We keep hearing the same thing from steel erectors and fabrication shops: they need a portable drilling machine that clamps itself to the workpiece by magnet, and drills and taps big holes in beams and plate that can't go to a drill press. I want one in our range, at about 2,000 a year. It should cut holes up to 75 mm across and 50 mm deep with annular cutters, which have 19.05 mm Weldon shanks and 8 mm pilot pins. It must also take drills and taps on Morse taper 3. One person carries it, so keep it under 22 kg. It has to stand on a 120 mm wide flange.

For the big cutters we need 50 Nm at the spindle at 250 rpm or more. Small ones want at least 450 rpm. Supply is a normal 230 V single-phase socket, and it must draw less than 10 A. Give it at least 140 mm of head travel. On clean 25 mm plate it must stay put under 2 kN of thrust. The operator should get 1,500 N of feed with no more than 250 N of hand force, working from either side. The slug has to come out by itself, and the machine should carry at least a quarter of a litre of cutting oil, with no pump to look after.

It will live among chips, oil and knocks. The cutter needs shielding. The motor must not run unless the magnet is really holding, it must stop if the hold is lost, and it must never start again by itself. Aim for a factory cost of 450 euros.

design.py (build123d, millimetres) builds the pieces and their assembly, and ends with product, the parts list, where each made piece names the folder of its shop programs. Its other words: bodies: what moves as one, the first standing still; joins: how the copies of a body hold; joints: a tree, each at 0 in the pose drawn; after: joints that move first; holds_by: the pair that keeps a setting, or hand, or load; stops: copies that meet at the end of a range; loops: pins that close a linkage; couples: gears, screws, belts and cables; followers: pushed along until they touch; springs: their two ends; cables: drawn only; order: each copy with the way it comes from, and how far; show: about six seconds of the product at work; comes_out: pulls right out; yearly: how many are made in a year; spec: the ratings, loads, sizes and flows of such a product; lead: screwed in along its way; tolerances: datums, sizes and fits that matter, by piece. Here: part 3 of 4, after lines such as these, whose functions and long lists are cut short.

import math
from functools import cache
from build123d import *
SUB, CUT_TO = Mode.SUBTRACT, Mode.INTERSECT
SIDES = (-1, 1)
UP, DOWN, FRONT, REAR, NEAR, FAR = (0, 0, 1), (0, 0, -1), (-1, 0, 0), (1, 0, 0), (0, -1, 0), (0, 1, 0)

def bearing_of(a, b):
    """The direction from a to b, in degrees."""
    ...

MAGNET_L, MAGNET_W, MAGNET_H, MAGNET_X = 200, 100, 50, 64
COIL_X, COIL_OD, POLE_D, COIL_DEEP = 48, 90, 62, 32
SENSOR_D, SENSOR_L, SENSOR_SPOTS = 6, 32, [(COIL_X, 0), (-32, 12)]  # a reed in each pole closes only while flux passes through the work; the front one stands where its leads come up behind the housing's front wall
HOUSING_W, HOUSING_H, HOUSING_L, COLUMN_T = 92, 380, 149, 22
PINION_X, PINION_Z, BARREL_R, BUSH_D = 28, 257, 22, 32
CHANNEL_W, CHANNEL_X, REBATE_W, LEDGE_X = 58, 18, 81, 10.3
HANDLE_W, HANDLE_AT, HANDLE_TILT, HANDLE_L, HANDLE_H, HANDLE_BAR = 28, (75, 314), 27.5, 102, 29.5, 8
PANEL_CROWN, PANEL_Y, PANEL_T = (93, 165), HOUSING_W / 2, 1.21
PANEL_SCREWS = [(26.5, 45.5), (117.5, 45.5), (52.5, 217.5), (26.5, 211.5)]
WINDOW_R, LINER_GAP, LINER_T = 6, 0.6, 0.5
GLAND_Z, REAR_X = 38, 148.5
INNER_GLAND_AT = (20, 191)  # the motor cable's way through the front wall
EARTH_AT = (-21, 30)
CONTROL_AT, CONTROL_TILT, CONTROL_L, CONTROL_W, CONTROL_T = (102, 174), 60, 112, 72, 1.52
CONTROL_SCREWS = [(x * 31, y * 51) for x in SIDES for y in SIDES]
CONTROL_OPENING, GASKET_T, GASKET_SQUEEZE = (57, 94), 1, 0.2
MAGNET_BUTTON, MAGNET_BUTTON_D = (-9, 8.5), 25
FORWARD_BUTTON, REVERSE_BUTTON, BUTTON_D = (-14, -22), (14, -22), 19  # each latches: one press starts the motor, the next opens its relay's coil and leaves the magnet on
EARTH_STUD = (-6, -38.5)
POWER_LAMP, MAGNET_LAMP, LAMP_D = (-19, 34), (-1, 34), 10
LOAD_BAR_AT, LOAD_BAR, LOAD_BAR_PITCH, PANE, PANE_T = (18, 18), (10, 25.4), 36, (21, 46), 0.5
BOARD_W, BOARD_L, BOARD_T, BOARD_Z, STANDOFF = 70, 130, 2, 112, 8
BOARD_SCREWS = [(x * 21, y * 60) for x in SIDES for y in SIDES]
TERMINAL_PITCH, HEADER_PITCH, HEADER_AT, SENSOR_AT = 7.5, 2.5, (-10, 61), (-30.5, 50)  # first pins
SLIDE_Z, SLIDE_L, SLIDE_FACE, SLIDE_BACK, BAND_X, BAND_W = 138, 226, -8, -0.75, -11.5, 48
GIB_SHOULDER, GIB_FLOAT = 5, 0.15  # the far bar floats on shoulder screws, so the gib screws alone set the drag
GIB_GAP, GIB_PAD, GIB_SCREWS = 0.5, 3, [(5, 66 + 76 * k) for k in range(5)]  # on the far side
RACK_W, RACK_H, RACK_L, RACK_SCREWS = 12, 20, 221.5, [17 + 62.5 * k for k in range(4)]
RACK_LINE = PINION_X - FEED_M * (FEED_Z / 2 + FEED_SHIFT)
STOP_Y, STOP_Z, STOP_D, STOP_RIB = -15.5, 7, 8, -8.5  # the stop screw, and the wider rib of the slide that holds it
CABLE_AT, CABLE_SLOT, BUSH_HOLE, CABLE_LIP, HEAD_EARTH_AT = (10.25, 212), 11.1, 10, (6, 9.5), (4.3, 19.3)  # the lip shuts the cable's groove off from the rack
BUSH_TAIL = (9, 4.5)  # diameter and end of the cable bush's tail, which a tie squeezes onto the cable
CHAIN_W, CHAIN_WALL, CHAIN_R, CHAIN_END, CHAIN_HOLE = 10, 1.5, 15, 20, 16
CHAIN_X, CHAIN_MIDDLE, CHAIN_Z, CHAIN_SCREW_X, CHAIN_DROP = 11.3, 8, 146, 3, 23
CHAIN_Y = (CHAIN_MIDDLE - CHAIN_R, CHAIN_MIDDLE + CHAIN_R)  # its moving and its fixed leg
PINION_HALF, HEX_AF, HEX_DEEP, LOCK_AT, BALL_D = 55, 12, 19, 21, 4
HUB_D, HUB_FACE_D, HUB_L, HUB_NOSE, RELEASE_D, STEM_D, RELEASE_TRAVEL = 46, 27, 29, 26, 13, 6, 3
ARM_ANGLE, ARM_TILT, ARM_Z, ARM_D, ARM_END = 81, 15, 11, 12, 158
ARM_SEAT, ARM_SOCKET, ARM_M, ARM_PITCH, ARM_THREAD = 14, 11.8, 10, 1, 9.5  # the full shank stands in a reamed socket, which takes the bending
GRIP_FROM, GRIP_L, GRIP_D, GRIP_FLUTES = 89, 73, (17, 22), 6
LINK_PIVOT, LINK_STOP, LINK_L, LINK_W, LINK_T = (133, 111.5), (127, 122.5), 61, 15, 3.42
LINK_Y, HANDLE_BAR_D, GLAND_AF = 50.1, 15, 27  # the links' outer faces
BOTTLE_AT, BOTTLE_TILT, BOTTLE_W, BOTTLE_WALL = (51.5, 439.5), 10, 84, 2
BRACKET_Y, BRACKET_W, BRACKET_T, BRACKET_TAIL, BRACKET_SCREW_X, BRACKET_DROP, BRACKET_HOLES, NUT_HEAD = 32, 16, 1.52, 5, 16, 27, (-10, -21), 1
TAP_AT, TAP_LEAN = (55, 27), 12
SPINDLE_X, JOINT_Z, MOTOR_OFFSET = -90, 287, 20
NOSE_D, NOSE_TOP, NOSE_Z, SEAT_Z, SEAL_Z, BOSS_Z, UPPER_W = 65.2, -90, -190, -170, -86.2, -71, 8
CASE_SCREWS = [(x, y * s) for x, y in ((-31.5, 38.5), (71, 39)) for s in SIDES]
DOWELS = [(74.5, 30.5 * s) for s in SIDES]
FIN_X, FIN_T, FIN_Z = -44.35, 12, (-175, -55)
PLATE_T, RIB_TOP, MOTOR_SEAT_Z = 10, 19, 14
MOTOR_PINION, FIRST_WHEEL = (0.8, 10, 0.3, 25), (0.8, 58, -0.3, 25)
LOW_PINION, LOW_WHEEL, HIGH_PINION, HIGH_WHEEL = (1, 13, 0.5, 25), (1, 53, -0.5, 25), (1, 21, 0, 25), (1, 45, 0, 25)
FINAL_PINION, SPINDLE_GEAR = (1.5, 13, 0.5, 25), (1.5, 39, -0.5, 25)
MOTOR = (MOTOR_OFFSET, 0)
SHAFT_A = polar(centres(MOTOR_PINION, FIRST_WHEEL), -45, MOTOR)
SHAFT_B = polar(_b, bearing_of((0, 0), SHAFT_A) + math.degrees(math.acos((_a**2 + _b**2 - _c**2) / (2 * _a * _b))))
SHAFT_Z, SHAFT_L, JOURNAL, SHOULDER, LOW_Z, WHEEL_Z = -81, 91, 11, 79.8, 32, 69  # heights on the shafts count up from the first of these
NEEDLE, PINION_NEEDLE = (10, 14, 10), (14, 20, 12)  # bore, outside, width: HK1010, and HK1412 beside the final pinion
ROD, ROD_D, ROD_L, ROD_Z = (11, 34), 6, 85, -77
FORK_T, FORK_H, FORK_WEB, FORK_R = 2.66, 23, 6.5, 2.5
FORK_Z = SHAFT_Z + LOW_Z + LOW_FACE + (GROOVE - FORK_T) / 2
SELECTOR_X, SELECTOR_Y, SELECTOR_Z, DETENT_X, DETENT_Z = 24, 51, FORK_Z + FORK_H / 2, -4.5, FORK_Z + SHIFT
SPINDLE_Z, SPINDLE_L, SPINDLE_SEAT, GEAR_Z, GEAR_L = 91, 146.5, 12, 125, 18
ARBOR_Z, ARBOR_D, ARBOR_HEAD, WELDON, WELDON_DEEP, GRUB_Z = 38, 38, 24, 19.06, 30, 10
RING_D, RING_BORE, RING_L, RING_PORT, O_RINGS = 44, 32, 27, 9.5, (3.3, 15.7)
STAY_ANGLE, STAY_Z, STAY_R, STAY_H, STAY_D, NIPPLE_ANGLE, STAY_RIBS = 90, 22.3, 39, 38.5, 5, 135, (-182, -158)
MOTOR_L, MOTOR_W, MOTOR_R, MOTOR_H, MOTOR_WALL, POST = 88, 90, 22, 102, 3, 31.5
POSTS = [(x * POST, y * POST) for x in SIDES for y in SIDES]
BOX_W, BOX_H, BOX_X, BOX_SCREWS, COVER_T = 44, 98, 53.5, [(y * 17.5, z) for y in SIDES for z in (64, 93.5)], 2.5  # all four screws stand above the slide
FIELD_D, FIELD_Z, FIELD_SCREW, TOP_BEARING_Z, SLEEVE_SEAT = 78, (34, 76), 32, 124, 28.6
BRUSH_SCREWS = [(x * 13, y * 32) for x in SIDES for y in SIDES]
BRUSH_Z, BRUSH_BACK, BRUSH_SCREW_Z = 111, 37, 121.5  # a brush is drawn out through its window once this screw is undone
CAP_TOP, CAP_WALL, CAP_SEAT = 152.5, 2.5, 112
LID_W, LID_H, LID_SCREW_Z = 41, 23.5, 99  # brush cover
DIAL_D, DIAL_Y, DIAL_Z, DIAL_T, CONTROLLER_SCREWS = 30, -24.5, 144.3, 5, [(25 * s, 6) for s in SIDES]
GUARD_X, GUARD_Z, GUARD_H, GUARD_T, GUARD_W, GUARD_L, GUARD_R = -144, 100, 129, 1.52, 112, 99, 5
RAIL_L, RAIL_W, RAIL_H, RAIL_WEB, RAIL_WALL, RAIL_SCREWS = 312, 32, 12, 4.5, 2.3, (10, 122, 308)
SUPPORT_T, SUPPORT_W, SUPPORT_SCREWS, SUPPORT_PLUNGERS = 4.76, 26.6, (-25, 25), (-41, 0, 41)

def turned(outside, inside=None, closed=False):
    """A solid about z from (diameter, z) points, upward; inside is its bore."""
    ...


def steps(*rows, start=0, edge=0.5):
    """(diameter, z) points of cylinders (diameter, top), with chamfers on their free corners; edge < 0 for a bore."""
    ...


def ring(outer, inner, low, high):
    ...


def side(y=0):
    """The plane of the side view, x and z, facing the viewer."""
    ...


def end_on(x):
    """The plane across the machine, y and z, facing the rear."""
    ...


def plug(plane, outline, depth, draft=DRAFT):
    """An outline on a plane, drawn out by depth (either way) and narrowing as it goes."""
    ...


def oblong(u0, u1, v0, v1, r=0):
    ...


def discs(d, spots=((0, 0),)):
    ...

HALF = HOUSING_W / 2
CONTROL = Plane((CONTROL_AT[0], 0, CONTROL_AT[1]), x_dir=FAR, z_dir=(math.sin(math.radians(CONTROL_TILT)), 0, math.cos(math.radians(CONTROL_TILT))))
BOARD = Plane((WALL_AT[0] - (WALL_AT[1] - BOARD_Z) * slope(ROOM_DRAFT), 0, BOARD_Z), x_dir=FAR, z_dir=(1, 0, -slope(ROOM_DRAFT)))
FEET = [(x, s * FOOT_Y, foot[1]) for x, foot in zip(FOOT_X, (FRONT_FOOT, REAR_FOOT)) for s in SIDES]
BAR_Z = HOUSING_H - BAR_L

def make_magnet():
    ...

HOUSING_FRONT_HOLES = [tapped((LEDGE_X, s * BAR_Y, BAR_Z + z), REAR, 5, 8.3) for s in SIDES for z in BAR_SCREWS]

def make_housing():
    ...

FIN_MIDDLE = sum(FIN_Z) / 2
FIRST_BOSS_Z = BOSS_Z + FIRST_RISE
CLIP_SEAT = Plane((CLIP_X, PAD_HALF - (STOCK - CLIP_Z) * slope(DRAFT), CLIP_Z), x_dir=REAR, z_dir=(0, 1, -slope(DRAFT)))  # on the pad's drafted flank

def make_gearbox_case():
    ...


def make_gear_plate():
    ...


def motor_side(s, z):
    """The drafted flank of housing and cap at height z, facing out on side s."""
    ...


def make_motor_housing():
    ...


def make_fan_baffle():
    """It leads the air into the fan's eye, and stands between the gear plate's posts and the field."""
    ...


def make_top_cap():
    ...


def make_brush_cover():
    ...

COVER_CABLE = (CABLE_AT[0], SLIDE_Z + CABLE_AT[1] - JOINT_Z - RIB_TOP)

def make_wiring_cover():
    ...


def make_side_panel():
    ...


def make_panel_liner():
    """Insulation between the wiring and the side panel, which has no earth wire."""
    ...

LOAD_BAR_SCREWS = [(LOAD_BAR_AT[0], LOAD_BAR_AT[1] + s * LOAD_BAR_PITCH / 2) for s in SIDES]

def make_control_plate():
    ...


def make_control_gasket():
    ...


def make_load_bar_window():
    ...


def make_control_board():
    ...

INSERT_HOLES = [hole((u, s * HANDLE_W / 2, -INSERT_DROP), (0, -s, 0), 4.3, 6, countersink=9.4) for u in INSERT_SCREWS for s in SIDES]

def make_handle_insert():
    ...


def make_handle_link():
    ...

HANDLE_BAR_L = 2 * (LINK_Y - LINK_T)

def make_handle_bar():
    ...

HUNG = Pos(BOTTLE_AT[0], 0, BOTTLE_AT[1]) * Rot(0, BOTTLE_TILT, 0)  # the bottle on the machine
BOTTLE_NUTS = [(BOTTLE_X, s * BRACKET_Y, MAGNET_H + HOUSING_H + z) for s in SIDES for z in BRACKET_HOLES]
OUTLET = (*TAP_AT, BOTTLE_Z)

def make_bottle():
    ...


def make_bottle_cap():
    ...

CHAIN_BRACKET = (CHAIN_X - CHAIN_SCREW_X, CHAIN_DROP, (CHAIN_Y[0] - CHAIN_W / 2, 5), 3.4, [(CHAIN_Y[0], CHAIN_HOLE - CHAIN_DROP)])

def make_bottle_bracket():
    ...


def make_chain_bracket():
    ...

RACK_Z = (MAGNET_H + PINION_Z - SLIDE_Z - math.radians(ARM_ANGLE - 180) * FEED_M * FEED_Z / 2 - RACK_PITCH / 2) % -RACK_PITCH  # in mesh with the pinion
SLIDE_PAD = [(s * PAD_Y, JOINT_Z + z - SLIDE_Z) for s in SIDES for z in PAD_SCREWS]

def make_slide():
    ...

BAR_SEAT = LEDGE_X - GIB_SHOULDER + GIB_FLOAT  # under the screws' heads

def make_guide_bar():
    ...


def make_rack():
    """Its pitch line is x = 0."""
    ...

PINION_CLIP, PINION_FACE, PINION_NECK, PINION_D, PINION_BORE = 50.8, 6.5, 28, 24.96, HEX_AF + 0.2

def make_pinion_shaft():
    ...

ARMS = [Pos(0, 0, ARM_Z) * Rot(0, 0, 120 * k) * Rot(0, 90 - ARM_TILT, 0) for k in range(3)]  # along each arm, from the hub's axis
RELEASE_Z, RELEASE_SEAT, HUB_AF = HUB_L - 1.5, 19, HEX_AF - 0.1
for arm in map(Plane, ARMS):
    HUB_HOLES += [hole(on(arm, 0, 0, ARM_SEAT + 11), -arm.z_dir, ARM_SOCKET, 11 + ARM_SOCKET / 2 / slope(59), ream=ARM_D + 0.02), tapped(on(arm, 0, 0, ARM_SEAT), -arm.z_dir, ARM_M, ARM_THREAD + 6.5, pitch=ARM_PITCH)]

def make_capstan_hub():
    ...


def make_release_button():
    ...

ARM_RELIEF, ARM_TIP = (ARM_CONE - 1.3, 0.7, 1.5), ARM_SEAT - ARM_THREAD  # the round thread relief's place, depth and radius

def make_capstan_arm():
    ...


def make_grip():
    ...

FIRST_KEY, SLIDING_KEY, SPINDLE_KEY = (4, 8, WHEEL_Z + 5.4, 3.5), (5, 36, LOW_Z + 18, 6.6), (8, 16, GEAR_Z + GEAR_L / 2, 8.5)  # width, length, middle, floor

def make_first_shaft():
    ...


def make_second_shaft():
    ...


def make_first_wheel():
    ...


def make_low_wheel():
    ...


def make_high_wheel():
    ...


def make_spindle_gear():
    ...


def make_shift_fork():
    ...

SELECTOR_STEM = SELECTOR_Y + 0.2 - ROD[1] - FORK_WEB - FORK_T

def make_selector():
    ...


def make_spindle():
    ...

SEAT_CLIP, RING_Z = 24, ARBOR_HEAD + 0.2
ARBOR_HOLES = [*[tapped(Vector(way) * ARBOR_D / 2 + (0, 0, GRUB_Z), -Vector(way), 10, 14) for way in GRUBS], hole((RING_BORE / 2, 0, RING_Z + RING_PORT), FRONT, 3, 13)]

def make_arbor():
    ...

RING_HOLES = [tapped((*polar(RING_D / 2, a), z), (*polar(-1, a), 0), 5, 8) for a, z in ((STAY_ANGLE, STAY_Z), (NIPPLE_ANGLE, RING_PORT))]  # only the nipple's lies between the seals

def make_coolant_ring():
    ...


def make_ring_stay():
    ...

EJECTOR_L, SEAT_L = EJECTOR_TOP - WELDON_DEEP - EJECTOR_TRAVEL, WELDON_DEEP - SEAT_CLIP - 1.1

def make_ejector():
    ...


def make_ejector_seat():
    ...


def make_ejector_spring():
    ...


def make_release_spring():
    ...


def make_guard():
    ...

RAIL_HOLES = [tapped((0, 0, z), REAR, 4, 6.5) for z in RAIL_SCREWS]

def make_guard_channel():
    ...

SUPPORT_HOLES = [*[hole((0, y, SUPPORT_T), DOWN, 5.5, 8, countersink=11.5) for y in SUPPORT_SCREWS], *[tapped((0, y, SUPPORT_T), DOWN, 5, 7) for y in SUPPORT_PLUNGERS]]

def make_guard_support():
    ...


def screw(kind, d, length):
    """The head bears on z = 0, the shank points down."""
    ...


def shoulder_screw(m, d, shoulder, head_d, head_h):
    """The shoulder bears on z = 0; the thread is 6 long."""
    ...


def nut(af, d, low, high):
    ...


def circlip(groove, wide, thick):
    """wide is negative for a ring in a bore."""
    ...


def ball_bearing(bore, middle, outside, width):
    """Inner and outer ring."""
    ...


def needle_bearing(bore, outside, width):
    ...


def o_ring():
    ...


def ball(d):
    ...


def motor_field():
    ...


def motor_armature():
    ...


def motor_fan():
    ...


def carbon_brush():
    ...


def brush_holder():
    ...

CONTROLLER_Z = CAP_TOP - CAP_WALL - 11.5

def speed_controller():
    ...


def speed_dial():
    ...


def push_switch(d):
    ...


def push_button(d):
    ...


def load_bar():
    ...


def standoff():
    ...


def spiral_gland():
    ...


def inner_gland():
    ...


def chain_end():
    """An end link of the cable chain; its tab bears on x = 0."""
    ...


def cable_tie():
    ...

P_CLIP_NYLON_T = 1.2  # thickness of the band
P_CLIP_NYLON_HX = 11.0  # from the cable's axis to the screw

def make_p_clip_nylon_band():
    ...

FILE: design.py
def rivet_nut():
    """As set, with its collar folded behind the bottle's wall."""
    collar = [(6, -BOTTLE_WALL - 1.2), (8.1, -BOTTLE_WALL - 1.2), (8.1, -BOTTLE_WALL), (6, -BOTTLE_WALL)]
    return turned([(6, -12), *collar, (6, 0), (9, 0), (9, NUT_HEAD)], [(0, -12), (0, -9.5), (4, -9.5), (4, -3), (4.7, -3), (4.7, NUT_HEAD)])


def mains_plug():
    with BuildPart() as plug_body:
        add(turned([(14, 0), (18, 18), (30, 26), (37, 38), (37, 56)]))
        add(plug(Plane.XY.offset(56), discs(4.8, [(s * 9.5, 0) for s in SIDES]), 19, 0))
    return plug_body.part


def earth_tag():
    with BuildPart() as tag:
        add([ring(8, 0, 0, 0.8), plug(Plane.XY, oblong(0, 8, -2, 2), 0.8, 0), plug(end_on(7), discs(4.4, [(0, 2.2)]), 10, 0)])
        add(ring(4.3, 0, 0, 1), mode=SUB)
    return tag.part


LEANING = Pos(0, 0, -4) * Rot(0, -TAP_LEAN, 0)  # along the tap's body
TAP_PLUG = LEANING * Pos(0, 0, -27) * Rot(-90, 0, 0)


def coolant_tap():
    with BuildPart() as tap:
        add([turned([(14, -6), (14, 0), (8.2, 0), (8.2, 6), (8.8, 6), (7.5, 10)]), LEANING * turned([(4.8, -58), (4.8, -47), (9, -47), (13, -42), (13, 0)])])
        add([ring(3, 0, -5, 11), LEANING * ring(3, 0, -59, 0), TAP_PLUG * ring(8, 0, -4.5, 8)], mode=SUB)
    return tap.part

def tap_lever():
    with BuildPart() as lever:
        add([ring(7.94, 0, -4.4, 7), plug(Plane.XY.offset(7), oblong(-4, 13, -3.5, 3.5, 3), 3, 0)])
        add(plug(end_on(-5), discs(3), 10, 0), mode=SUB)
    return lever.part


# ---------------------------------------------------------------- where everything stands
def seat(point, way, turn=0):
    """A place at a point, with z along way."""
    return Plane(point, z_dir=way).location * Rot(0, 0, turn)


def mouth(h, out=0):
    """The place of the screw that goes into this hole, with its head so far outside."""
    return seat(Vector(h["at"]) - Vector(h["along"]) * out, -Vector(h["along"]))


def mesh(turn, driver, driven, line):
    """How far a gear is turned to mesh with its driver, which is turned so far; line runs from the driver to it."""
    return line + 180 + 180 / driven[1] - (turn - line) * driver[1] / driven[1]


def spot(place, x=0, y=0, z=0):
    return [round(v, 3) for v in (place * Pos(x, y, z)).position]


def way_of(place, x=0, y=0, z=1):
    return [round(a - b, 3) for a, b in zip(spot(place, x, y, z), spot(place))]


TURN_A = bearing_of(SHAFT_A, SHAFT_B)

TURN_B = mesh(TURN_A, HIGH_PINION, HIGH_WHEEL, TURN_A)
TURN_SPINDLE = mesh(TURN_B, FINAL_PINION, SPINDLE_GEAR, bearing_of(SHAFT_B, (0, 0))) % -(360 / SPINDLE_GEAR[1])
FLIP = Rot(180, 0, 0)
MAGNET, STAND, SLIDE, BOX = Pos(MAGNET_X, 0, 0), Pos(0, 0, MAGNET_H), Pos(0, 0, SLIDE_Z), Pos(SPINDLE_X, 0, JOINT_Z)
DESK, CIRCUIT = STAND * CONTROL.location * Pos(0, 0, GASKET_T - GASKET_SQUEEZE), STAND * BOARD.location * Pos(0, 0, STANDOFF)
PINION = STAND * side().location * Pos(PINION_X, PINION_Z) * Rot(0, 0, ARM_ANGLE)
HUB, PINION_ENDS = PINION * Pos(0, 0, PINION_HALF), (PINION, PINION * FLIP)
DRIVE = BOX * Pos(*MOTOR, RIB_TOP)
ARMATURE = DRIVE * Rot(0, 0, mesh(TURN_A, FIRST_WHEEL, MOTOR_PINION, bearing_of(SHAFT_A, MOTOR)))
FIRST, SECOND = BOX * Pos(*SHAFT_A, SHAFT_Z) * Rot(0, 0, TURN_A), BOX * Pos(*SHAFT_B, SHAFT_Z) * Rot(0, 0, TURN_B)
SPINDLE, ARBOR = (Pos(SPINDLE_X, 0, z) * Rot(0, 0, TURN_SPINDLE) for z in (SPINDLE_Z, ARBOR_Z))
RING = Pos(SPINDLE_X, 0, ARBOR_Z + RING_Z)
SELECTOR = BOX * Pos(SELECTOR_X, SELECTOR_Y + 0.2, SELECTOR_Z) * Rot(-90, 0, 0)
DETENT = BOX * seat((DETENT_X, ROD[1] + FORK_WEB + FORK_T + 0.3, DETENT_Z), NEAR)
GUARD, HOSE_CLIP = Pos(GUARD_X, 0, GUARD_Z), BOX * CLIP_SEAT.location * Pos(-P_CLIP_NYLON_HX, 0)
SUPPORT = BOX * Plane((FIN_X, 0, FIN_MIDDLE), x_dir=NEAR, z_dir=FRONT).location
LINK_REST = math.degrees(math.asin((LINK_PIVOT[1] - GLAND_Z - GLAND_AF / math.sqrt(3) - HANDLE_BAR_D / 2) / LINK_L))  # the bar lies on the gland
LINK_SWING = LINK_REST + bearing_of(LINK_PIVOT, LINK_STOP) - math.degrees(math.asin((LINK_W + 8.5) / 2 / math.dist(LINK_PIVOT, LINK_STOP)))
LINK = STAND * side().location * Pos(*LINK_PIVOT) * Rot(0, 0, -LINK_REST)
LINK_ENDS = (LINK, LINK * FLIP)
INSERT = STAND * Pos(HANDLE_AT[0], 0, HANDLE_AT[1]) * Rot(0, HANDLE_TILT, 0)
TAP = Pos(OUTLET) * Pos(0, 0, -1.5)
GLAND, EARTH = STAND * Pos(REAR_X, 0, GLAND_Z) * Rot(0, 90, 0), STAND * BOARD.location * Pos(EARTH_AT[0], EARTH_AT[1] - BOARD_Z)
EARTH_TAGS = [EARTH * Pos(0, 0, 0.8 * k) * Rot(0, 0, 45 * k - 45) for k in range(3)]  # from the mains cord, to the control plate, to the head
PLATE_EARTH, HEAD_EARTH = DESK * Pos(EARTH_STUD) * FLIP, SLIDE * Pos(HEAD_EARTH_AT) * Rot(0, 0, -40) * FLIP
HANGER, SENSORS = SLIDE * Pos(CHAIN_SCREW_X, 0, RACK_Z - BRACKET_T), [MAGNET * Pos(*p, MAGNET_H) for p in SENSOR_SPOTS]
FIXED_END, MOVING_END = STAND * Pos(CHAIN_X + CHAIN_W, CHAIN_Y[1], CHAIN_Z) * Rot(0, 0, 180), HANGER * Pos(CHAIN_BRACKET[0], CHAIN_Y[0], -CHAIN_DROP)
INNER_GLAND, CABLE_BUSH = STAND * BOARD.location * Pos(INNER_GLAND_AT[0], INNER_GLAND_AT[1] - BOARD_Z), DRIVE * Plane((BOX_X, *COVER_CABLE), x_dir=DOWN, z_dir=FRONT).location
PLUG = Pos(300, 0, 18.5) * Rot(0, 90, 0) * Rot(0, 0, 90)
BUTTONS = [DESK * Pos(*p, CONTROL_T) for p in (MAGNET_BUTTON, FORWARD_BUTTON, REVERSE_BUTTON)]
LAMPS = [DESK * Pos(*p, CONTROL_T) for p in (POWER_LAMP, MAGNET_LAMP)]
HALF_TURNS = [Rot(0, 0, 180), Rot(0, 0, 0)]
GUARD_TRAVEL = GUARD_Z + RAIL_SCREWS[2] - 2 - JOINT_Z - FIN_Z[1]


def key_place(shaft, key):
    return shaft * Pos(key[3], 0, key[2]) * Rot(0, 90, 0)


def parallel_key(key, height):
    return plug(Plane.XY, oblong(-key[1] / 2, key[1] / 2, -key[0] / 2, key[0] / 2, key[0] / 2 - 0.01), height, 0)


if __name__ == "__main__":
    panel, bar, link, bracket, cover = make_side_panel(), make_guide_bar(), make_handle_link(), make_bottle_bracket(), make_brush_cover()
    arm, grip, coil, brush, holder = make_capstan_arm(), make_grip(), ring(COIL_OD - 0.2, POLE_D + 0.2, 0.5, COIL_DEEP), carbon_brush(), brush_holder()
    lower, upper, drive_end, top_end = ball_bearing(30, 39, 55, 13), ball_bearing(25, 32, 47, UPPER_W), ball_bearing(12, 17.1, 28, 8), ball_bearing(9, 14.4, 26, 8)
    m4x8, m4x10, m3x6, st2_9 = screw("ISO7380", 4, 8), screw("ISO7380", 4, 10), screw("ISO7380", 3, 6), screw("TAPPING", 2.9, 9.5)
    clip25, lamp = circlip(23.9, 3, 1.2), turned([(LAMP_D, -30), (LAMP_D, 0), (12, 0), (12, 1.2), (6.5, 1.8), (4, 3.1)])
    plunger, plunger_ball = turned([(5, -12), (5, 0)], [(0, -12), (0, -3.1), (3.04, -3.1), (3.04, 0)]), ball(3)
    assembly = Compound(children=[
        MAGNET * make_magnet(),  # Magnet-1
        *[MAGNET * Pos(s * COIL_X, 0) * coil for s in SIDES],  # Magnet coil
        *[place * ring(SENSOR_D, 0, -SENSOR_L, 0) for place in SENSORS],  # Magnet sensor
        STAND * make_housing(),  # Housing-1
        *[STAND * Pos(p) * ring(12.7, 8.1, 0, 2) for p in FEET],  # Spring washer
        *[STAND * Pos(p) * Pos(0, 0, 2) * screw("ISO4762", 8, 22) for p in FEET[:2]],  # Front foot screw
        *[STAND * Pos(p) * Pos(0, 0, 2) * screw("ISO4762", 8, 40) for p in FEET[2:]],  # Rear foot screw
        *[STAND * side(y).location * panel for y in (-PANEL_Y, PANEL_Y + PANEL_T)],  # Side panel
        *[STAND * side(y).location * make_panel_liner() for y in (LINER_T - PANEL_Y, PANEL_Y)],  # Panel liner
        *[STAND * seat((x, s * (PANEL_Y + PANEL_T), z), (0, s, 0)) * m4x8 for s in SIDES for x, z in PANEL_SCREWS],  # Panel screw
        GLAND * spiral_gland(),  # Cable gland-1
        GLAND * Pos(0, 0, -4.2) * FLIP * nut(26, 20, 0, 6),  # Gland nut-1
        PLUG * mains_plug(),  # Mains plug-1
        *[place * earth_tag() for place in (*EARTH_TAGS, PLATE_EARTH, HEAD_EARTH)],  # Earth tag
        *[place * Pos(0, 0, 0.8) * ring(7, 4.1, 0, 1.2) for place in (EARTH_TAGS[-1], PLATE_EARTH, HEAD_EARTH)],  # Earth lock washer
        PLATE_EARTH * Pos(0, 0, 2) * nut(7, 4, 0, 3.2),  # Earth nut-1
        DESK * Pos(*EARTH_STUD, CONTROL_T) * m4x8,  # Earth stud-1
        *[place * Pos(0, 0, 2) * m4x8 for place in (EARTH_TAGS[-1], HEAD_EARTH)],  # Earth screw
        *[CIRCUIT * Pos(*p, -STANDOFF) * standoff() for p in BOARD_SCREWS],  # Standoff
        CIRCUIT * make_control_board(),  # Control board-1
        *[CIRCUIT * Pos(*p, BOARD_T) * m3x6 for p in BOARD_SCREWS],  # Board screw
        STAND * CONTROL.location * make_control_gasket(),  # Control gasket-1
        DESK * make_control_plate(),  # Control plate-1
        *[DESK * Pos(*p, CONTROL_T) * m4x10 for p in CONTROL_SCREWS],  # Control plate screw
        BUTTONS[0] * push_switch(MAGNET_BUTTON_D),  # Magnet switch-1
        BUTTONS[0] * push_button(MAGNET_BUTTON_D),  # Magnet button-1
        BUTTONS[0] * nut(28, MAGNET_BUTTON_D, -CONTROL_T - 3, -CONTROL_T),  # Large switch nut-1
        *[place * push_switch(BUTTON_D) for place in BUTTONS[1:]],  # Motor switch
        *[place * push_button(BUTTON_D) for place in BUTTONS[1:]],  # Motor button
        *[place * nut(22, BUTTON_D, -CONTROL_T - 3, -CONTROL_T) for place in BUTTONS[1:]],  # Switch nut
        LAMPS[0] * lamp,  # Power lamp-1
        LAMPS[1] * lamp,  # Magnet lamp-1
        *[place * nut(13, LAMP_D, -CONTROL_T - 2, -CONTROL_T) for place in LAMPS],  # Lamp nut
        DESK * Pos(LOAD_BAR_AT) * load_bar(),  # Load bar-1
        DESK * Pos(*LOAD_BAR_AT, CONTROL_T) * make_load_bar_window(),  # Load bar window-1
        *[DESK * Pos(*p, CONTROL_T + PANE_T) * m3x6 for p in LOAD_BAR_SCREWS],  # Load bar screw
        INNER_GLAND * inner_gland(),  # Inner gland-1
        CABLE_BUSH * turned([(BUSH_HOLE + 0.4, -12), (BUSH_HOLE + 0.4, 0), (13, 0), (13, 1.2), (BUSH_TAIL[0], 1.2), BUSH_TAIL], [(7, -12), (7, BUSH_TAIL[1])]),  # Cable bush-1
        CABLE_BUSH * Pos(0, 0, 1.5) * cable_tie(),  # Cable tie-1
        STAND * Pos(0, 0, HOUSING_H) * FLIP * bar,  # Guide bar-1
        STAND * Pos(0, 0, BAR_Z) * bar,  # Guide bar-2
        *[STAND * mouth(h, LEDGE_X - BAR_SEAT) * screw("ISO4762", 5, 12) for h in HOUSING_FRONT_HOLES[:5]],  # Guide screw
        *[STAND * mouth(h) * shoulder_screw(5, 6, GIB_SHOULDER, 10, 4.5) for h in HOUSING_FRONT_HOLES[5:]],  # Gib shoulder screw
        *[STAND * seat((x, REBATE_W / 2 + 16, z), FAR) * screw("ISO4026", 6, 16) for x, z in GIB_SCREWS],  # Gib screw
        *[STAND * seat((x, HALF + GIB_PAD, z), FAR) * nut(10, 6, 0, 5.2) for x, z in GIB_SCREWS],  # Gib nut
        *[end * Pos(0, 0, HALF) * turned([(BUSH_D + 0.04, -16.5), (BUSH_D + 0.04, 0), (39, 0), (39, 3.5)], [(25, -16.5), (25, 3.5)]) for end in PINION_ENDS],  # Pinion bush
        PINION * make_pinion_shaft(),  # Pinion shaft-1
        *[end * Pos(0, 0, PINION_CLIP - 1) * ring(35, 25.05, 0, 1) for end in PINION_ENDS],  # Pinion washer
        *[end * Pos(0, 0, PINION_CLIP) * clip25 for end in PINION_ENDS],  # Pinion circlip
        HUB * make_capstan_hub(),  # Capstan hub-1
        *[HUB * place * arm for place in ARMS],  # Capstan arm
        *[HUB * place * Pos(0, 0, GRIP_FROM) * grip for place in ARMS],  # Grip
        HUB * make_release_button(),  # Release button-1
        HUB * Pos(0, 0, RELEASE_SEAT) * make_release_spring(),  # Release spring-1
        HUB * Pos(0, (STEM_D + BALL_D) / 2, -LOCK_AT) * ball(BALL_D),  # Locking ball-1
        HUB * Pos(0, 0, -HUB_NOSE) * FLIP * ring(7, 3.2, 0, 0.5),  # Release washer-1
        HUB * Pos(0, 0, -HUB_NOSE - 0.5) * FLIP * screw("ISO7380", 3, 4),  # Release screw-1
        INSERT * make_handle_insert(),  # Handle insert-1
        *[INSERT * mouth(h, -0.2) * screw("ISO10642", 4, 10) for h in INSERT_HOLES],  # Insert screw
        *[end * Pos(0, 0, LINK_Y - LINK_T) * link for end in LINK_ENDS],  # Handle link
        LINK * Pos(LINK_L, 0, -HANDLE_BAR_L / 2) * make_handle_bar(),  # Handle bar-1
        *[end * Pos(LINK_L, 0, LINK_Y) * screw("ISO7380", 6, 12) for end in LINK_ENDS],  # Handle screw
        *[end * Pos(0, 0, HALF + 0.04) * ring(16, 8.4, 0, 0.5) for end in LINK_ENDS],  # Wave washer
        *[end * Pos(0, 0, HALF) * shoulder_screw(6, 8, LINK_Y - HALF, 13, 2.9) for end in LINK_ENDS],  # Pivot screw
        *[STAND * seat((LINK_STOP[0], s * HALF, LINK_STOP[1]), (0, s, 0)) * screw("ISO4762", 5, 8) for s in SIDES],  # Handle stop
        HUNG * make_bottle(),  # Bottle-1
        HUNG * Pos(0, 0, 1) * make_bottle_cap(),  # Bottle cap-1
        *[seat(p, FRONT) * rivet_nut() for p in BOTTLE_NUTS],  # Bottle insert
        *[STAND * Pos(BRACKET_SCREW_X, s * BRACKET_Y, HOUSING_H) * bracket for s in SIDES],  # Bottle bracket
        *[seat(p, FRONT) * Pos(0, 0, NUT_HEAD + BRACKET_T) * m4x10 for p in BOTTLE_NUTS],  # Bottle screw
        *[STAND * Pos(BRACKET_SCREW_X, s * BRACKET_Y, HOUSING_H + BRACKET_T) * m4x8 for s in SIDES],  # Bracket screw
        TAP * turned([(14.5, 0), (14.5, 1.5), (12.5, 1.5), (12.5, 3.5), (14, 3.5), (13, 5.5)], [(8, 0), (8, 5.5)]),  # Tap grommet-1
        TAP * coolant_tap(),  # Coolant tap-1
        TAP * TAP_PLUG * tap_lever(),  # Tap lever-1
        SLIDE * make_slide(),  # Slide-1
        SLIDE * Pos(RACK_LINE, 0, RACK_Z) * make_rack(),  # Rack-1
        *[SLIDE * seat((BAND_X + 6.25, 0, RACK_Z + z), FRONT) * screw("ISO4762", 6, 12) for z in RACK_SCREWS],  # Rack screw
        HANGER * make_chain_bracket(),  # Chain bracket-1
        HANGER * FLIP * m4x8,  # Chain bracket screw-1
        *[end * chain_end() for end in (FIXED_END, MOVING_END)],  # Chain end
        *[end * seat((CHAIN_WALL, 0, CHAIN_HOLE), REAR) * m3x6 for end in (FIXED_END, MOVING_END)],  # Chain screw
        MOVING_END * seat((-BRACKET_T, 0, CHAIN_HOLE), FRONT) * nut(5.5, 3, 0, 2.4),  # Chain nut-1

        SLIDE * seat((-9, STOP_Y, STOP_Z), FRONT) * screw("ISO4026", STOP_D, 25),  # Stop screw-1

        *[SLIDE * seat((SLIDE_BACK - 0.18, *p), REAR) * screw("ISO10642", 6, 16) for p in SLIDE_PAD],  # Gearbox screw
        BOX * make_gearbox_case(),  # Gearbox case-1
        BOX * make_gear_plate(),  # Gear plate-1
        *[BOX * Pos(*p, -7) * turned(steps((4.01, 12), edge=0.4)) for p in DOWELS],  # Dowel
        *[BOX * Pos(*p, PLATE_T) * screw("ISO7380", 5, 16) for p in CASE_SCREWS],  # Case screw
        SPINDLE * make_spindle(),  # Spindle-1
        SPINDLE * Pos(0, 0, SPINDLE_SEAT) * lower[0],  # Nose bearing inner-1
        SPINDLE * Pos(0, 0, SPINDLE_SEAT) * lower[1],  # Nose bearing outer-1
        BOX * ring(54.9, 45, SEAT_Z - 1, SEAT_Z),  # Nose shim-1
        SPINDLE * Pos(0, 0, SPINDLE_SEAT - 2) * circlip(58, -5, 2),  # Nose circlip-1
        SPINDLE * Pos(0, 0, SPINDLE_SEAT + 13) * circlip(28.6, 3.5, 1.5),  # Bearing circlip-1
        BOX * Pos(0, 0, SEAL_Z) * turned([(46, 0), (47.04, 0.7), (47.04, 7)], [(31, 0), (28, 4), (36, 7)]),  # Spindle seal-1
        SPINDLE * Pos(0, 0, GEAR_Z - UPPER_W) * upper[0],  # Upper bearing inner-1
        SPINDLE * Pos(0, 0, GEAR_Z - UPPER_W) * upper[1],  # Upper bearing outer-1
        key_place(SPINDLE, SPINDLE_KEY) * parallel_key(SPINDLE_KEY, 7),  # Spindle key-1
        SPINDLE * Pos(0, 0, GEAR_Z) * make_spindle_gear(),  # Spindle gear-1
        SPINDLE * Pos(0, 0, GEAR_Z + GEAR_L) * clip25,  # Gear circlip-1
        *[BOX * Pos(*p, z) * needle_bearing(*NEEDLE) for p, z in ((SHAFT_A, FIRST_BOSS_Z - NEEDLE[2] - 0.2), (SHAFT_A, 0.2), (SHAFT_B, 0.2))],  # Needle bearing
        *[BOX * Pos(*p, z) * ring(16, 10.1, 0, 1) for p, z in ((SHAFT_A, FIRST_BOSS_Z), (SHAFT_A, -1), (SHAFT_B, -1))],  # Thrust washer
        BOX * Pos(*SHAFT_B, BOSS_Z - PINION_NEEDLE[2] - 0.2) * needle_bearing(*PINION_NEEDLE),  # Large needle bearing-1
        BOX * Pos(*SHAFT_B, BOSS_Z) * ring(20, 14.1, 0, 1),  # Large thrust washer-1
        FIRST * make_first_shaft(),  # First shaft-1
        key_place(FIRST, FIRST_KEY) * parallel_key(FIRST_KEY, 4),  # First key-1
        FIRST * Pos(0, 0, WHEEL_Z) * make_first_wheel(),  # First wheel-1
        SECOND * make_second_shaft(),  # Second shaft-1
        key_place(SECOND, SLIDING_KEY) * parallel_key(SLIDING_KEY, 3),  # Sliding key-1
        SECOND * Pos(0, 0, LOW_Z) * make_high_wheel(),  # High wheel-1
        SECOND * Pos(0, 0, LOW_Z) * Rot(0, 0, mesh(TURN_A, LOW_PINION, LOW_WHEEL, TURN_A) - TURN_B) * make_low_wheel(),  # Low wheel-1
        BOX * Pos(*ROD, ROD_Z) * turned(steps((ROD_D + 0.01, ROD_L), edge=0.6)),  # Shift rod-1
        BOX * Pos(*ROD, FORK_Z) * make_shift_fork(),  # Shift fork-1
        SELECTOR * make_selector(),  # Selector-1
        SELECTOR * Pos(0, 0, 3) * screw("ISO7380", 4, 16),  # Selector screw-1
        SELECTOR * Pos(0, 0, -SELECTOR_STEM - FORK_T) * FLIP * nut(7, 4, 0, 2),  # Selector nut-1
        DETENT * plunger,  # Plunger-1
        DETENT * Pos(0, 0, -0.6) * plunger_ball,  # Plunger ball-1
        *[SUPPORT * Pos(0, y, SUPPORT_T) * plunger for y in SUPPORT_PLUNGERS],  # Guard plunger
        *[SUPPORT * Pos(0, y, FIN_X + SPINDLE_X - GUARD_X - RAIL_WEB - 1.5) * plunger_ball for y in SUPPORT_PLUNGERS],  # Guard plunger ball
        DRIVE * make_motor_housing(),  # Motor housing-1
        DRIVE * motor_field(),  # Motor field-1
        *[DRIVE * Pos(s * FIELD_SCREW, 0, FIELD_Z[0]) * FLIP * screw("TAPPING", 4.2, 60) for s in SIDES],  # Field screw
        DRIVE * make_fan_baffle(),  # Fan baffle-1
        ARMATURE * motor_armature(),  # Armature-1
        ARMATURE * motor_fan(),  # Fan-1
        BOX * Pos(*MOTOR, MOTOR_SEAT_Z) * drive_end[0],  # Drive bearing inner-1
        BOX * Pos(*MOTOR, MOTOR_SEAT_Z) * drive_end[1],  # Drive bearing outer-1
        DRIVE * Pos(0, 0, TOP_BEARING_Z) * top_end[0],  # Top bearing inner-1
        DRIVE * Pos(0, 0, TOP_BEARING_Z) * top_end[1],  # Top bearing outer-1
        DRIVE * Pos(0, 0, TOP_BEARING_Z) * turned([(29, 0), (29, 9)], [(25.6, 0), (25.6, 8), (20, 8), (20, 9)]),  # Bearing sleeve-1
        *[DRIVE * turn * holder for turn in HALF_TURNS],  # Brush holder
        *[DRIVE * turn * brush for turn in HALF_TURNS],  # Carbon brush
        *[DRIVE * turn * seat((0, BRUSH_BACK + 0.8, BRUSH_SCREW_Z), FAR) * m3x6 for turn in HALF_TURNS],  # Brush screw
        *[DRIVE * Pos(*p, MOTOR_H + 2) * st2_9 for p in BRUSH_SCREWS],  # Holder screw
        DRIVE * make_top_cap(),  # Top cap-1
        *[DRIVE * Pos(*p, CAP_SEAT) * screw("PAN", 5, 120) for p in POSTS],  # Motor bolt
        DRIVE * speed_controller(),  # Speed controller-1
        DRIVE * Pos(0, DIAL_Y, DIAL_Z) * speed_dial(),  # Speed dial-1
        *[DRIVE * Pos(*p, CONTROLLER_Z) * FLIP * st2_9 for p in CONTROLLER_SCREWS],  # Controller screw
        *[DRIVE * motor_side(s, MOTOR_H).location * cover for s in SIDES],  # Brush cover
        *[DRIVE * motor_side(s, LID_SCREW_Z).location * st2_9 for s in SIDES],  # Brush cover screw
        DRIVE * end_on(BOX_X).location * make_wiring_cover(),  # Wiring cover-1
        *[DRIVE * seat((BOX_X + COVER_T, *p), REAR) * st2_9 for p in BOX_SCREWS],  # Wiring cover screw
        ARBOR * make_arbor(),  # Arbor-1
        *[ARBOR * mouth(h, 0.3) * screw("ISO4026", 10, 10) for h in ARBOR_HOLES[:2]],  # Cutter screw
        ARBOR * Pos(0, 0, WELDON_DEEP + 4) * make_ejector_spring(),  # Ejector spring-1
        ARBOR * Pos(0, 0, WELDON_DEEP) * make_ejector(),  # Ejector-1
        ARBOR * Pos(0, 0, WELDON_DEEP - SEAT_L) * make_ejector_seat(),  # Ejector seat-1
        ARBOR * Pos(0, 0, SEAT_CLIP + 0.1) * circlip(20, -2.2, 1),  # Seat circlip-1
        RING * make_coolant_ring(),  # Coolant ring-1
        *[RING * Pos(0, 0, z) * o_ring() for z in O_RINGS],  # O-ring
        RING * Pos(0, 0, STAY_Z) * Rot(0, 0, STAY_ANGLE) * make_ring_stay(),  # Ring stay-1
        RING * mouth(RING_HOLES[0]) * nut(8, 5, 0, 2.7),  # Stay nut-1
        RING * mouth(RING_HOLES[1]) * turned([(5, -4.5), (5, 0), (9, 0), (9, 4), (4.8, 4), (4, 18)], [(2.5, -4.5), (2.5, 18)]),  # Hose nipple-1
        HOSE_CLIP * make_p_clip_nylon_band(),  # Hose clip-1
        HOSE_CLIP * Pos(P_CLIP_NYLON_HX, 0, 2 * P_CLIP_NYLON_T + 0.2) * m4x10,  # Hose clip screw-1
        SUPPORT * make_guard_support(),  # Guard support-1
        *[SUPPORT * mouth(h, -0.15) * screw("ISO10642", 5, 12) for h in SUPPORT_HOLES[:2]],  # Support screw
        GUARD * make_guard_channel(),  # Guard channel-1
        GUARD * make_guard(),  # Guard-1
        GUARD * mouth(RAIL_HOLES[1], GUARD_T) * screw("ISO7380", 4, 6),  # Guard screw-1
        *[GUARD * mouth(h, out) * m4x10 for h, out in ((RAIL_HOLES[0], GUARD_T), (RAIL_HOLES[2], 0))],  # Guard stop
    ])


# ---------------------------------------------------------------- the product
def all_of(name, count, first=1):
    return [f"{name}-{k}" for k in range(first, count + 1)]


def one(*names):
    return [f"{name}-1" for name in names]


def put(copies, way=UP, travel=40):
    return {"put": one(copies) if isinstance(copies, str) and copies[0] != "@" else [copies] if isinstance(copies, str) else copies, "from": list(way), "travel": travel}


def both_sides(name, count=2, travel=40):
    return [put(all_of(name, count // 2), NEAR, travel), put(all_of(name, count, count // 2 + 1), FAR, travel)]


def group(name, *steps_):
    return {"group": name, "steps": list(steps_)}


def bought(name, finish, material=None, grams=None, threads=(), **more):
    entry = {"bought": name, "finish": finish, "material": material, "grams": grams, **more}
    entry["threads"] = [{"male": male, "d": d, "pitch": pitch, "from": list(a), "to": list(b)} for male, d, pitch, a, b in threads]
    return {key: value for key, value in entry.items() if value}


def along_z(male, d, pitch, a, b):
    return [(male, d, pitch, (0, 0, a), (0, 0, b))]


def wire(d, finish, *through):
    return {"d": d, "finish": finish, "through": [[body, list(point), list(way)] for body, point, way in through]}


def pole_place(block, pole):
    return CIRCUIT * Pos(block[0]) * Rot(0, 0, block[1]) * Pos(pole * TERMINAL_PITCH, 0, BOARD_T)


def terminal(block, pole, out=1):
    """A pole of a terminal block on the board, and the way that its wire leaves (or, with out = -1, arrives)."""
    return "frame", spot(pole_place(block, pole), z=3), way_of(pole_place(block, pole), 0, -0.7 * out, 0.7 * out)


def over_board(block, pole, x):
    """A wire that leaves its terminal and runs up the board, clear of the parts."""
    return terminal(block, pole), ("frame", spot(pole_place(block, pole), 0, -8, 16), REAR), ("frame", spot(CIRCUIT, x, 5, 28), UP)


def pin(k, header=HEADER_AT):
    return "frame", spot(CIRCUIT * Pos(header), k * HEADER_PITCH, 0, BOARD_T + 3), REAR


def lug(place, body="frame", out=-1):
    """The barrel of an earth tag, and the way that its wire arrives (or, with out = 1, leaves)."""
    return body, spot(place, 17, 0, 2.2), way_of(place, out, 0, 0)


def tag(place, x, deep, y=0):
    return "frame", spot(place, x, y, -deep), way_of(place)


GREY, RED, BLACK, CHROME, STEEL, DARK = "#45454a paint", "#ee3a44 plastic", "#3c3c40 plastic", "chrome", "bright steel", "blackened steel"
MADE = {
    "mild steel S235": {"Magnet": "#55555a paint", "Handle link": "#55555a paint", "Shift fork": DARK, "Guard support": "zinc steel", "Ring stay": "zinc steel"},
    "steel DC01": {"Side panel": "#f01810 paint", "Control plate": "#d8d8d8 paint", "Bottle bracket": "zinc steel", "Chain bracket": "zinc steel", "Guard": "#f02850 paint"},
    "aluminium A380": {"Housing": GREY, "Gearbox case": GREY, "Gear plate": GREY},
    "aluminium 6061-T6": {"Slide": "#a8a288 anodised aluminium", "Guard channel": "#58585c anodised aluminium"},
    "brass C360": {"Guide bar": "brass", "Coolant ring": "nickel"},
    "steel C45": {"Rack": DARK},
    "alloy steel 42CrMo4": {"Pinion shaft": DARK, "Capstan hub": CHROME, "Capstan arm": CHROME, "Spindle": STEEL, "Arbor": STEEL},
    "case-hardening steel 16MnCr5": dict.fromkeys(["First shaft", "Second shaft", "First wheel", "Low wheel", "High wheel", "Spindle gear"], STEEL),
    "free-cutting steel 11SMnPb30": {"Release button": CHROME, "Handle bar": DARK, "Ejector": "zinc steel"},
    "spring steel": {"Ejector spring": STEEL, "Release spring": STEEL},
    "acetal (POM)": {"Ejector seat": "white plastic"},
    "PA6-GF30 V0": {"Motor housing": RED, "Top cap": RED, "Brush cover": RED, "Wiring cover": RED, "Fan baffle": BLACK},
    "PA6": {"Handle insert": "#505054 plastic", "Selector": RED},
    "PP": {"Grip": "#505054 plastic", "Bottle cap": "#505054 plastic"},
    "HDPE": {"Bottle": "#f0f0ec plastic"},
    "PC": {"Panel liner": BLACK, "Load bar window": "clear"},
    "rubber NBR": {"Control gasket": "black rubber"},
    "FR4": {"Control board": "green plastic"},
}
STANDARD = {
    "ISO4762 M8x22": ["Front foot screw"], "ISO4762 M8x40": ["Rear foot screw"], "ISO4762 M5x12": ["Guide screw"], "ISO4762 M5x8": ["Handle stop"],
    "ISO7380 M4x8": ["Earth stud", "Earth screw"], "ISO7380 M4x10": ["Bottle screw"], "ISO7380 M4x16": ["Selector screw"],
    "ISO7380 M3x6": ["Board screw", "Load bar screw", "Brush screw", "Chain screw"], "ISO7380 M3x4": ["Release screw"], "ISO7380 M6x12": ["Handle screw"], "ISO7380 M5x16": ["Case screw"],
    "ISO10642 M4x10": ["Insert screw"], "ISO10642 M5x12": ["Support screw"], "ISO10642 M6x16": ["Gearbox screw"],
    "ISO4026 M6x16": ["Gib screw"], "ISO4026 M8x25": ["Stop screw"], "ISO4026 M10x10": ["Cutter screw"], "ISO4032 M6": ["Gib nut"], "ISO4032 M4": ["Earth nut"], "ISO4032 M3": ["Chain nut"], "ISO4035 M5": ["Stay nut"], "ISO4035 M4": ["Selector nut"], "ISO7089 M3": ["Release washer"], "DIN137 M8": ["Wave washer"],
    "TAPPING 4.2x60": ["Field screw"], "TAPPING 2.9x9.5": ["Holder screw", "Controller screw", "Brush cover screw", "Wiring cover screw"],
    "ISO2338 4x12": ["Dowel"], "ISO2338 6x85": ["Shift rod"], "BALL 4": ["Locking ball"], "ORING 32x2": ["O-ring"],
    "BEARING 629": ["Top bearing inner", "Top bearing outer"],
}
PATCHED = {  # screws with too short a grip to keep their preload are bought with a nylon patch on the thread
    "ISO7380 M4x6": ["Guard screw"], "ISO7380 M4x8": ["Panel screw", "Bracket screw", "Chain bracket screw"], "ISO7380 M4x10": ["Guard stop", "Control plate screw", "Hose clip screw"], "ISO4762 M6x12": ["Rack screw"],
}
STANDARD |= {f"{size} with thread lock patch to DIN 267-28": names for size, names in PATCHED.items()}
MAGNET_SWITCH, MOTOR_SWITCH = "sealed push switch 25 mm, two poles, latching, 250 V 16 A", "sealed push switch 19 mm, changeover, latching on and off, 250 V 5 A"
CONTROLLER, PLUNGER = "potted speed controller 230 V 10 A with thumbwheel and overload cut-out, reset by switching off", "sprung ball detent screw M5 x 12, 6 to 12 N"
HEAVY_PLUNGER = "sprung ball detent screw M5 x 12, heavy spring, 19 to 27 N"
COCK = "angled cock, push-in stem 8, hose 4"
MOTOR_SET = "frameless universal motor 230 V 1800 W, stack 78 x 42, with 10-tooth pinion"
CLIP_25 = bought("shaft circlip DIN 471 25 x 1.2, groove 23.9 x 1.3", DARK, "spring steel", 2, flexible=True)
UNITS = {
    "Magnet coil": bought("potted magnet coil 90 x 62 x 32, 45 W, a pair in series on rectified 230 V", "black plastic", "copper", 560),
    "Magnet sensor": bought("reed sensor 6 x 32 with leads, normally open, 10 W 0.5 A", BLACK, "PA6", 3),
    "Spring washer": bought("spring lock washer M8, DIN 7980, square section, 8.1 x 12.7 x 2", DARK, "spring steel", 1),
    "Earth lock washer": bought("spring lock washer M4, DIN 7980, square section, 4.1 x 7 x 1.2", "zinc steel", "spring steel", 0.2),
    "Cable gland": bought("cable gland M20 x 1.5 with spiral bend protection and long thread, cable 7 to 13 mm, nylon", BLACK, "PA6", 22, along_z(True, 20, 1.5, 0, -12)),
    "Gland nut": bought("gland locknut M20 x 1.5, nylon", BLACK, "PA6", 2, along_z(False, 20, 1.5, 0, 6)),
    "Inner gland": bought("nylon cable gland M12 x 1.5 with sealing washer, no locknut, clamps 3.5 to 7 mm", BLACK, "PA6", 4, along_z(True, 12, 1.5, 0, -7)),
    "Chain end": bought("end link of a nylon drag chain, 7 x 7 inside, bend radius 15, 170 long", BLACK, "PA6", 6),
    "Cable tie": bought("nylon cable tie 2.5 wide, closed on 8.7, tail cut off", "white plastic", "PA6", 0.3),
    "Mains plug": bought("earthed mains plug 250 V 16 A, moulded on 3 x 1.5 mm2 rubber cord", BLACK, "PVC", 55),
    "Earth tag": bought("insulated ring lug for M4 and 1.5 mm2 wire", "tin", "copper", 1),
    "Standoff": bought("brass spacer pillar M3, 8 high, with a 5 mm stud", "brass", "brass", 1.5, along_z(True, 3, 0.5, 0, -5) + along_z(False, 3, 0.5, STANDOFF, 1)),
    "Magnet switch": bought(MAGNET_SWITCH, "stainless steel", "stainless steel 304", 38, along_z(True, MAGNET_BUTTON_D, 1, 0, -16)),
    "Magnet button": bought(MAGNET_SWITCH, "stainless steel", "stainless steel 304", 7),
    "Motor switch": bought(MOTOR_SWITCH, "stainless steel", "stainless steel 304", 22, along_z(True, BUTTON_D, 1, 0, -16)),
    "Motor button": bought(MOTOR_SWITCH, "green plastic", "PA6", 1),

    "Large switch nut": bought("panel nut M25 x 1", "nickel", "brass", 5, along_z(False, MAGNET_BUTTON_D, 1, -CONTROL_T, -CONTROL_T - 3)),

    "Switch nut": bought("panel nut M19 x 1", "nickel", "brass", 4, along_z(False, BUTTON_D, 1, -CONTROL_T, -CONTROL_T - 3)),
    "Power lamp": bought("panel indicator lamp 10 mm, neon, 230 V AC, red", "red plastic", "brass", 7, along_z(True, LAMP_D, 0.75, 0, -28)),
    "Magnet lamp": bought("panel indicator lamp 10 mm, LED, 5 V DC, green", "green plastic", "brass", 7, along_z(True, LAMP_D, 0.75, 0, -28)),
    "Lamp nut": bought("panel nut M10 x 0.75", "nickel", "brass", 1, along_z(False, LAMP_D, 0.75, -CONTROL_T, -CONTROL_T - 2)),
    "Load bar": bought("bar graph module, 10 LED segments, 5 V", BLACK, "FR4", 8, [(False, 3, 0.5, (0, s * LOAD_BAR_PITCH / 2, 0), (0, s * LOAD_BAR_PITCH / 2, -7)) for s in SIDES]),
    "Cable bush": bought("push-in cable sleeve for a 10 mm hole, bore 7, 12 long, with a tail for a tie", "black rubber", "rubber", 1),
    "Pinion bush": bought("flanged sintered bush 25 x 32 x 20, flange 39 x 3.5", "bronze", "sintered bronze", 50),
    "Pinion washer": bought("shim ring 25 x 35 x 1, steel, DIN 988", STEEL, "steel", 4),
    "Nose shim": bought("shim ring 45 x 55 x 1, steel, DIN 988", STEEL, "steel", 6),
    "Thrust washer": bought("shim ring 10 x 16 x 1, steel, DIN 988", STEEL, "steel", 1),
    "Large thrust washer": bought("shim ring 14 x 20 x 1, steel, DIN 988", STEEL, "steel", 1.2),
    "Pinion circlip": CLIP_25,
    "Gear circlip": CLIP_25,
    "Bearing circlip": bought("shaft circlip DIN 471 30 x 1.5, groove 28.6 x 1.6", DARK, "spring steel", 3, flexible=True),
    "Nose circlip": bought("bore circlip DIN 472 55 x 2, groove 58 x 2.15", DARK, "spring steel", 8, flexible=True),
    "Seat circlip": bought("bore circlip DIN 472 19 x 1, groove 20 x 1.1", DARK, "spring steel", 1, flexible=True),
    "Gib shoulder screw": bought("shoulder screw 6 x 5, M5", DARK, "steel", 4, along_z(True, 5, 0.8, 0, -6)),
    "Pivot screw": bought("low-head shoulder screw 8 x 4, M6", DARK, "steel", 6, along_z(True, 6, 1, 0, -6)),
    "Motor bolt": bought("motor through bolt M5 x 120, pan head, thread 25 long", DARK, "steel", 20, along_z(True, 5, 0.8, -95, -120)),
    "Bottle insert": bought("closed-end blind rivet nut M4, flat head with seal, sheet 0.5-3, steel", "zinc steel", "steel", 2, along_z(False, 4, 0.7, -3, -9.5), set=True),
    "Tap grommet": bought("tank grommet for a 12 mm hole, 12 x 8, NBR", "black rubber", "rubber NBR", 0.6),
    "Coolant tap": bought(COCK, "nickel", "brass", 45),
    "Tap lever": bought(COCK, RED, "acetal", 1),
    "Hose nipple": bought("hose barb fitting M5, hose 4 mm, straight, brass, thread coated with sealant", "brass", "brass", 3.4, along_z(True, 5, 0.8, 0, -4.5)),
    "Hose clip": bought("nylon P-clip 6 mm, 10 wide, M4, black", BLACK, "PA6", 0.65, flexible=True),
    "Nose bearing inner": bought("ball bearing 6006-2RS, 30 x 55 x 13", STEEL, "bearing steel 100Cr6", 45),
    "Nose bearing outer": bought("ball bearing 6006-2RS, 30 x 55 x 13", STEEL, "bearing steel 100Cr6", 70),
    "Upper bearing inner": bought("ball bearing 16005, 25 x 47 x 8", STEEL, "bearing steel 100Cr6", 24),
    "Upper bearing outer": bought("ball bearing 16005, 25 x 47 x 8", STEEL, "bearing steel 100Cr6", 36),
    "Drive bearing inner": bought("ball bearing 6001-2RS, 12 x 28 x 8", STEEL, "bearing steel 100Cr6", 7),
    "Drive bearing outer": bought("ball bearing 6001-2RS, 12 x 28 x 8", STEEL, "bearing steel 100Cr6", 15),
    "Spindle seal": bought("rotary shaft seal 28 x 47 x 7, type A, nbr", "black rubber", "rubber NBR", 16),
    "Needle bearing": bought("needle roller bearing 10 x 14 x 10, DIN 618", STEEL, "bearing steel 100Cr6", 4),
    "Large needle bearing": bought("needle roller bearing 14 x 20 x 12, DIN 618", STEEL, "bearing steel 100Cr6", 10),
    "Spindle key": bought("parallel key DIN6885 A 8 x 7 x 16, steel C45", STEEL, "steel C45", 6),
    "First key": bought("parallel key DIN6885 A 4 x 4 x 8, steel C45", STEEL, "steel C45", 1),
    "Sliding key": bought("parallel key, low form, DIN 6885-3 A 5 x 3 x 36, steel C45", STEEL, "steel C45", 4),
    "Plunger": bought(PLUNGER, DARK, "mild steel", 1.4, along_z(True, 5, 0.8, -12, 0)),
    "Plunger ball": bought(PLUNGER, STEEL, "hardened steel", 0.1),
    "Guard plunger": bought(HEAVY_PLUNGER, DARK, "mild steel", 1.4, along_z(True, 5, 0.8, -12, 0)),
    "Guard plunger ball": bought(HEAVY_PLUNGER, STEEL, "hardened steel", 0.1),
    "Motor field": bought(MOTOR_SET, "grey steel", "silicon steel", 1150),
    "Armature": bought(MOTOR_SET, "copper", "steel", 930),
    "Fan": bought("radial impeller 72 x 10 on a steel hub, bore 16", "white plastic", "PA6-GF30", 22),
    "Bearing sleeve": bought("rubber cup for a 26 mm bearing, 25.6 x 29 x 9", "black rubber", "rubber NBR", 2),
    "Brush holder": bought("brush holder for 6.5 x 13.5, open at the back, with M3 terminal", "black plastic", "bakelite", 12, [(False, 3, 0.5, (0, BRUSH_BACK, BRUSH_SCREW_Z), (0, BRUSH_BACK - 7, BRUSH_SCREW_Z))]),
    "Carbon brush": bought("carbon brush 6.5 x 13.5 x 16 with spring, pigtail and end tag", "black", "carbon", 4),
    "Speed controller": bought(CONTROLLER, BLACK, "PA6", 45),
    "Speed dial": bought(CONTROLLER, "#b81830 plastic", "PA6", 4),
}
PIECES = {name: {"folder": name.lower().replace(" ", "_"), "material": material, "finish": finish} for material, names in MADE.items() for name, finish in names.items()}
PIECES |= {name: {"bought": size} for size, names in STANDARD.items() for name in names} | UNITS
for name in ("Front foot screw", "Rear foot screw", "Panel screw", "Brush cover screw", "Cutter screw", "Handle stop", "Gib screw", "Gib nut", "Insert screw"):
    PIECES[name]["finish"] = DARK
PIECES["Capstan arm"]["threads"] = bought("", "", threads=along_z(True, ARM_M, ARM_PITCH, ARM_TIP, ARM_RELIEF[0] - 1.3))["threads"]
PIECES["Capstan hub"]["threads"] = bought("", "", threads=[(False, ARM_M, ARM_PITCH, spot(a, z=ARM_SEAT), spot(a, z=ARM_TIP - 1.5)) for a in ARMS])["threads"]
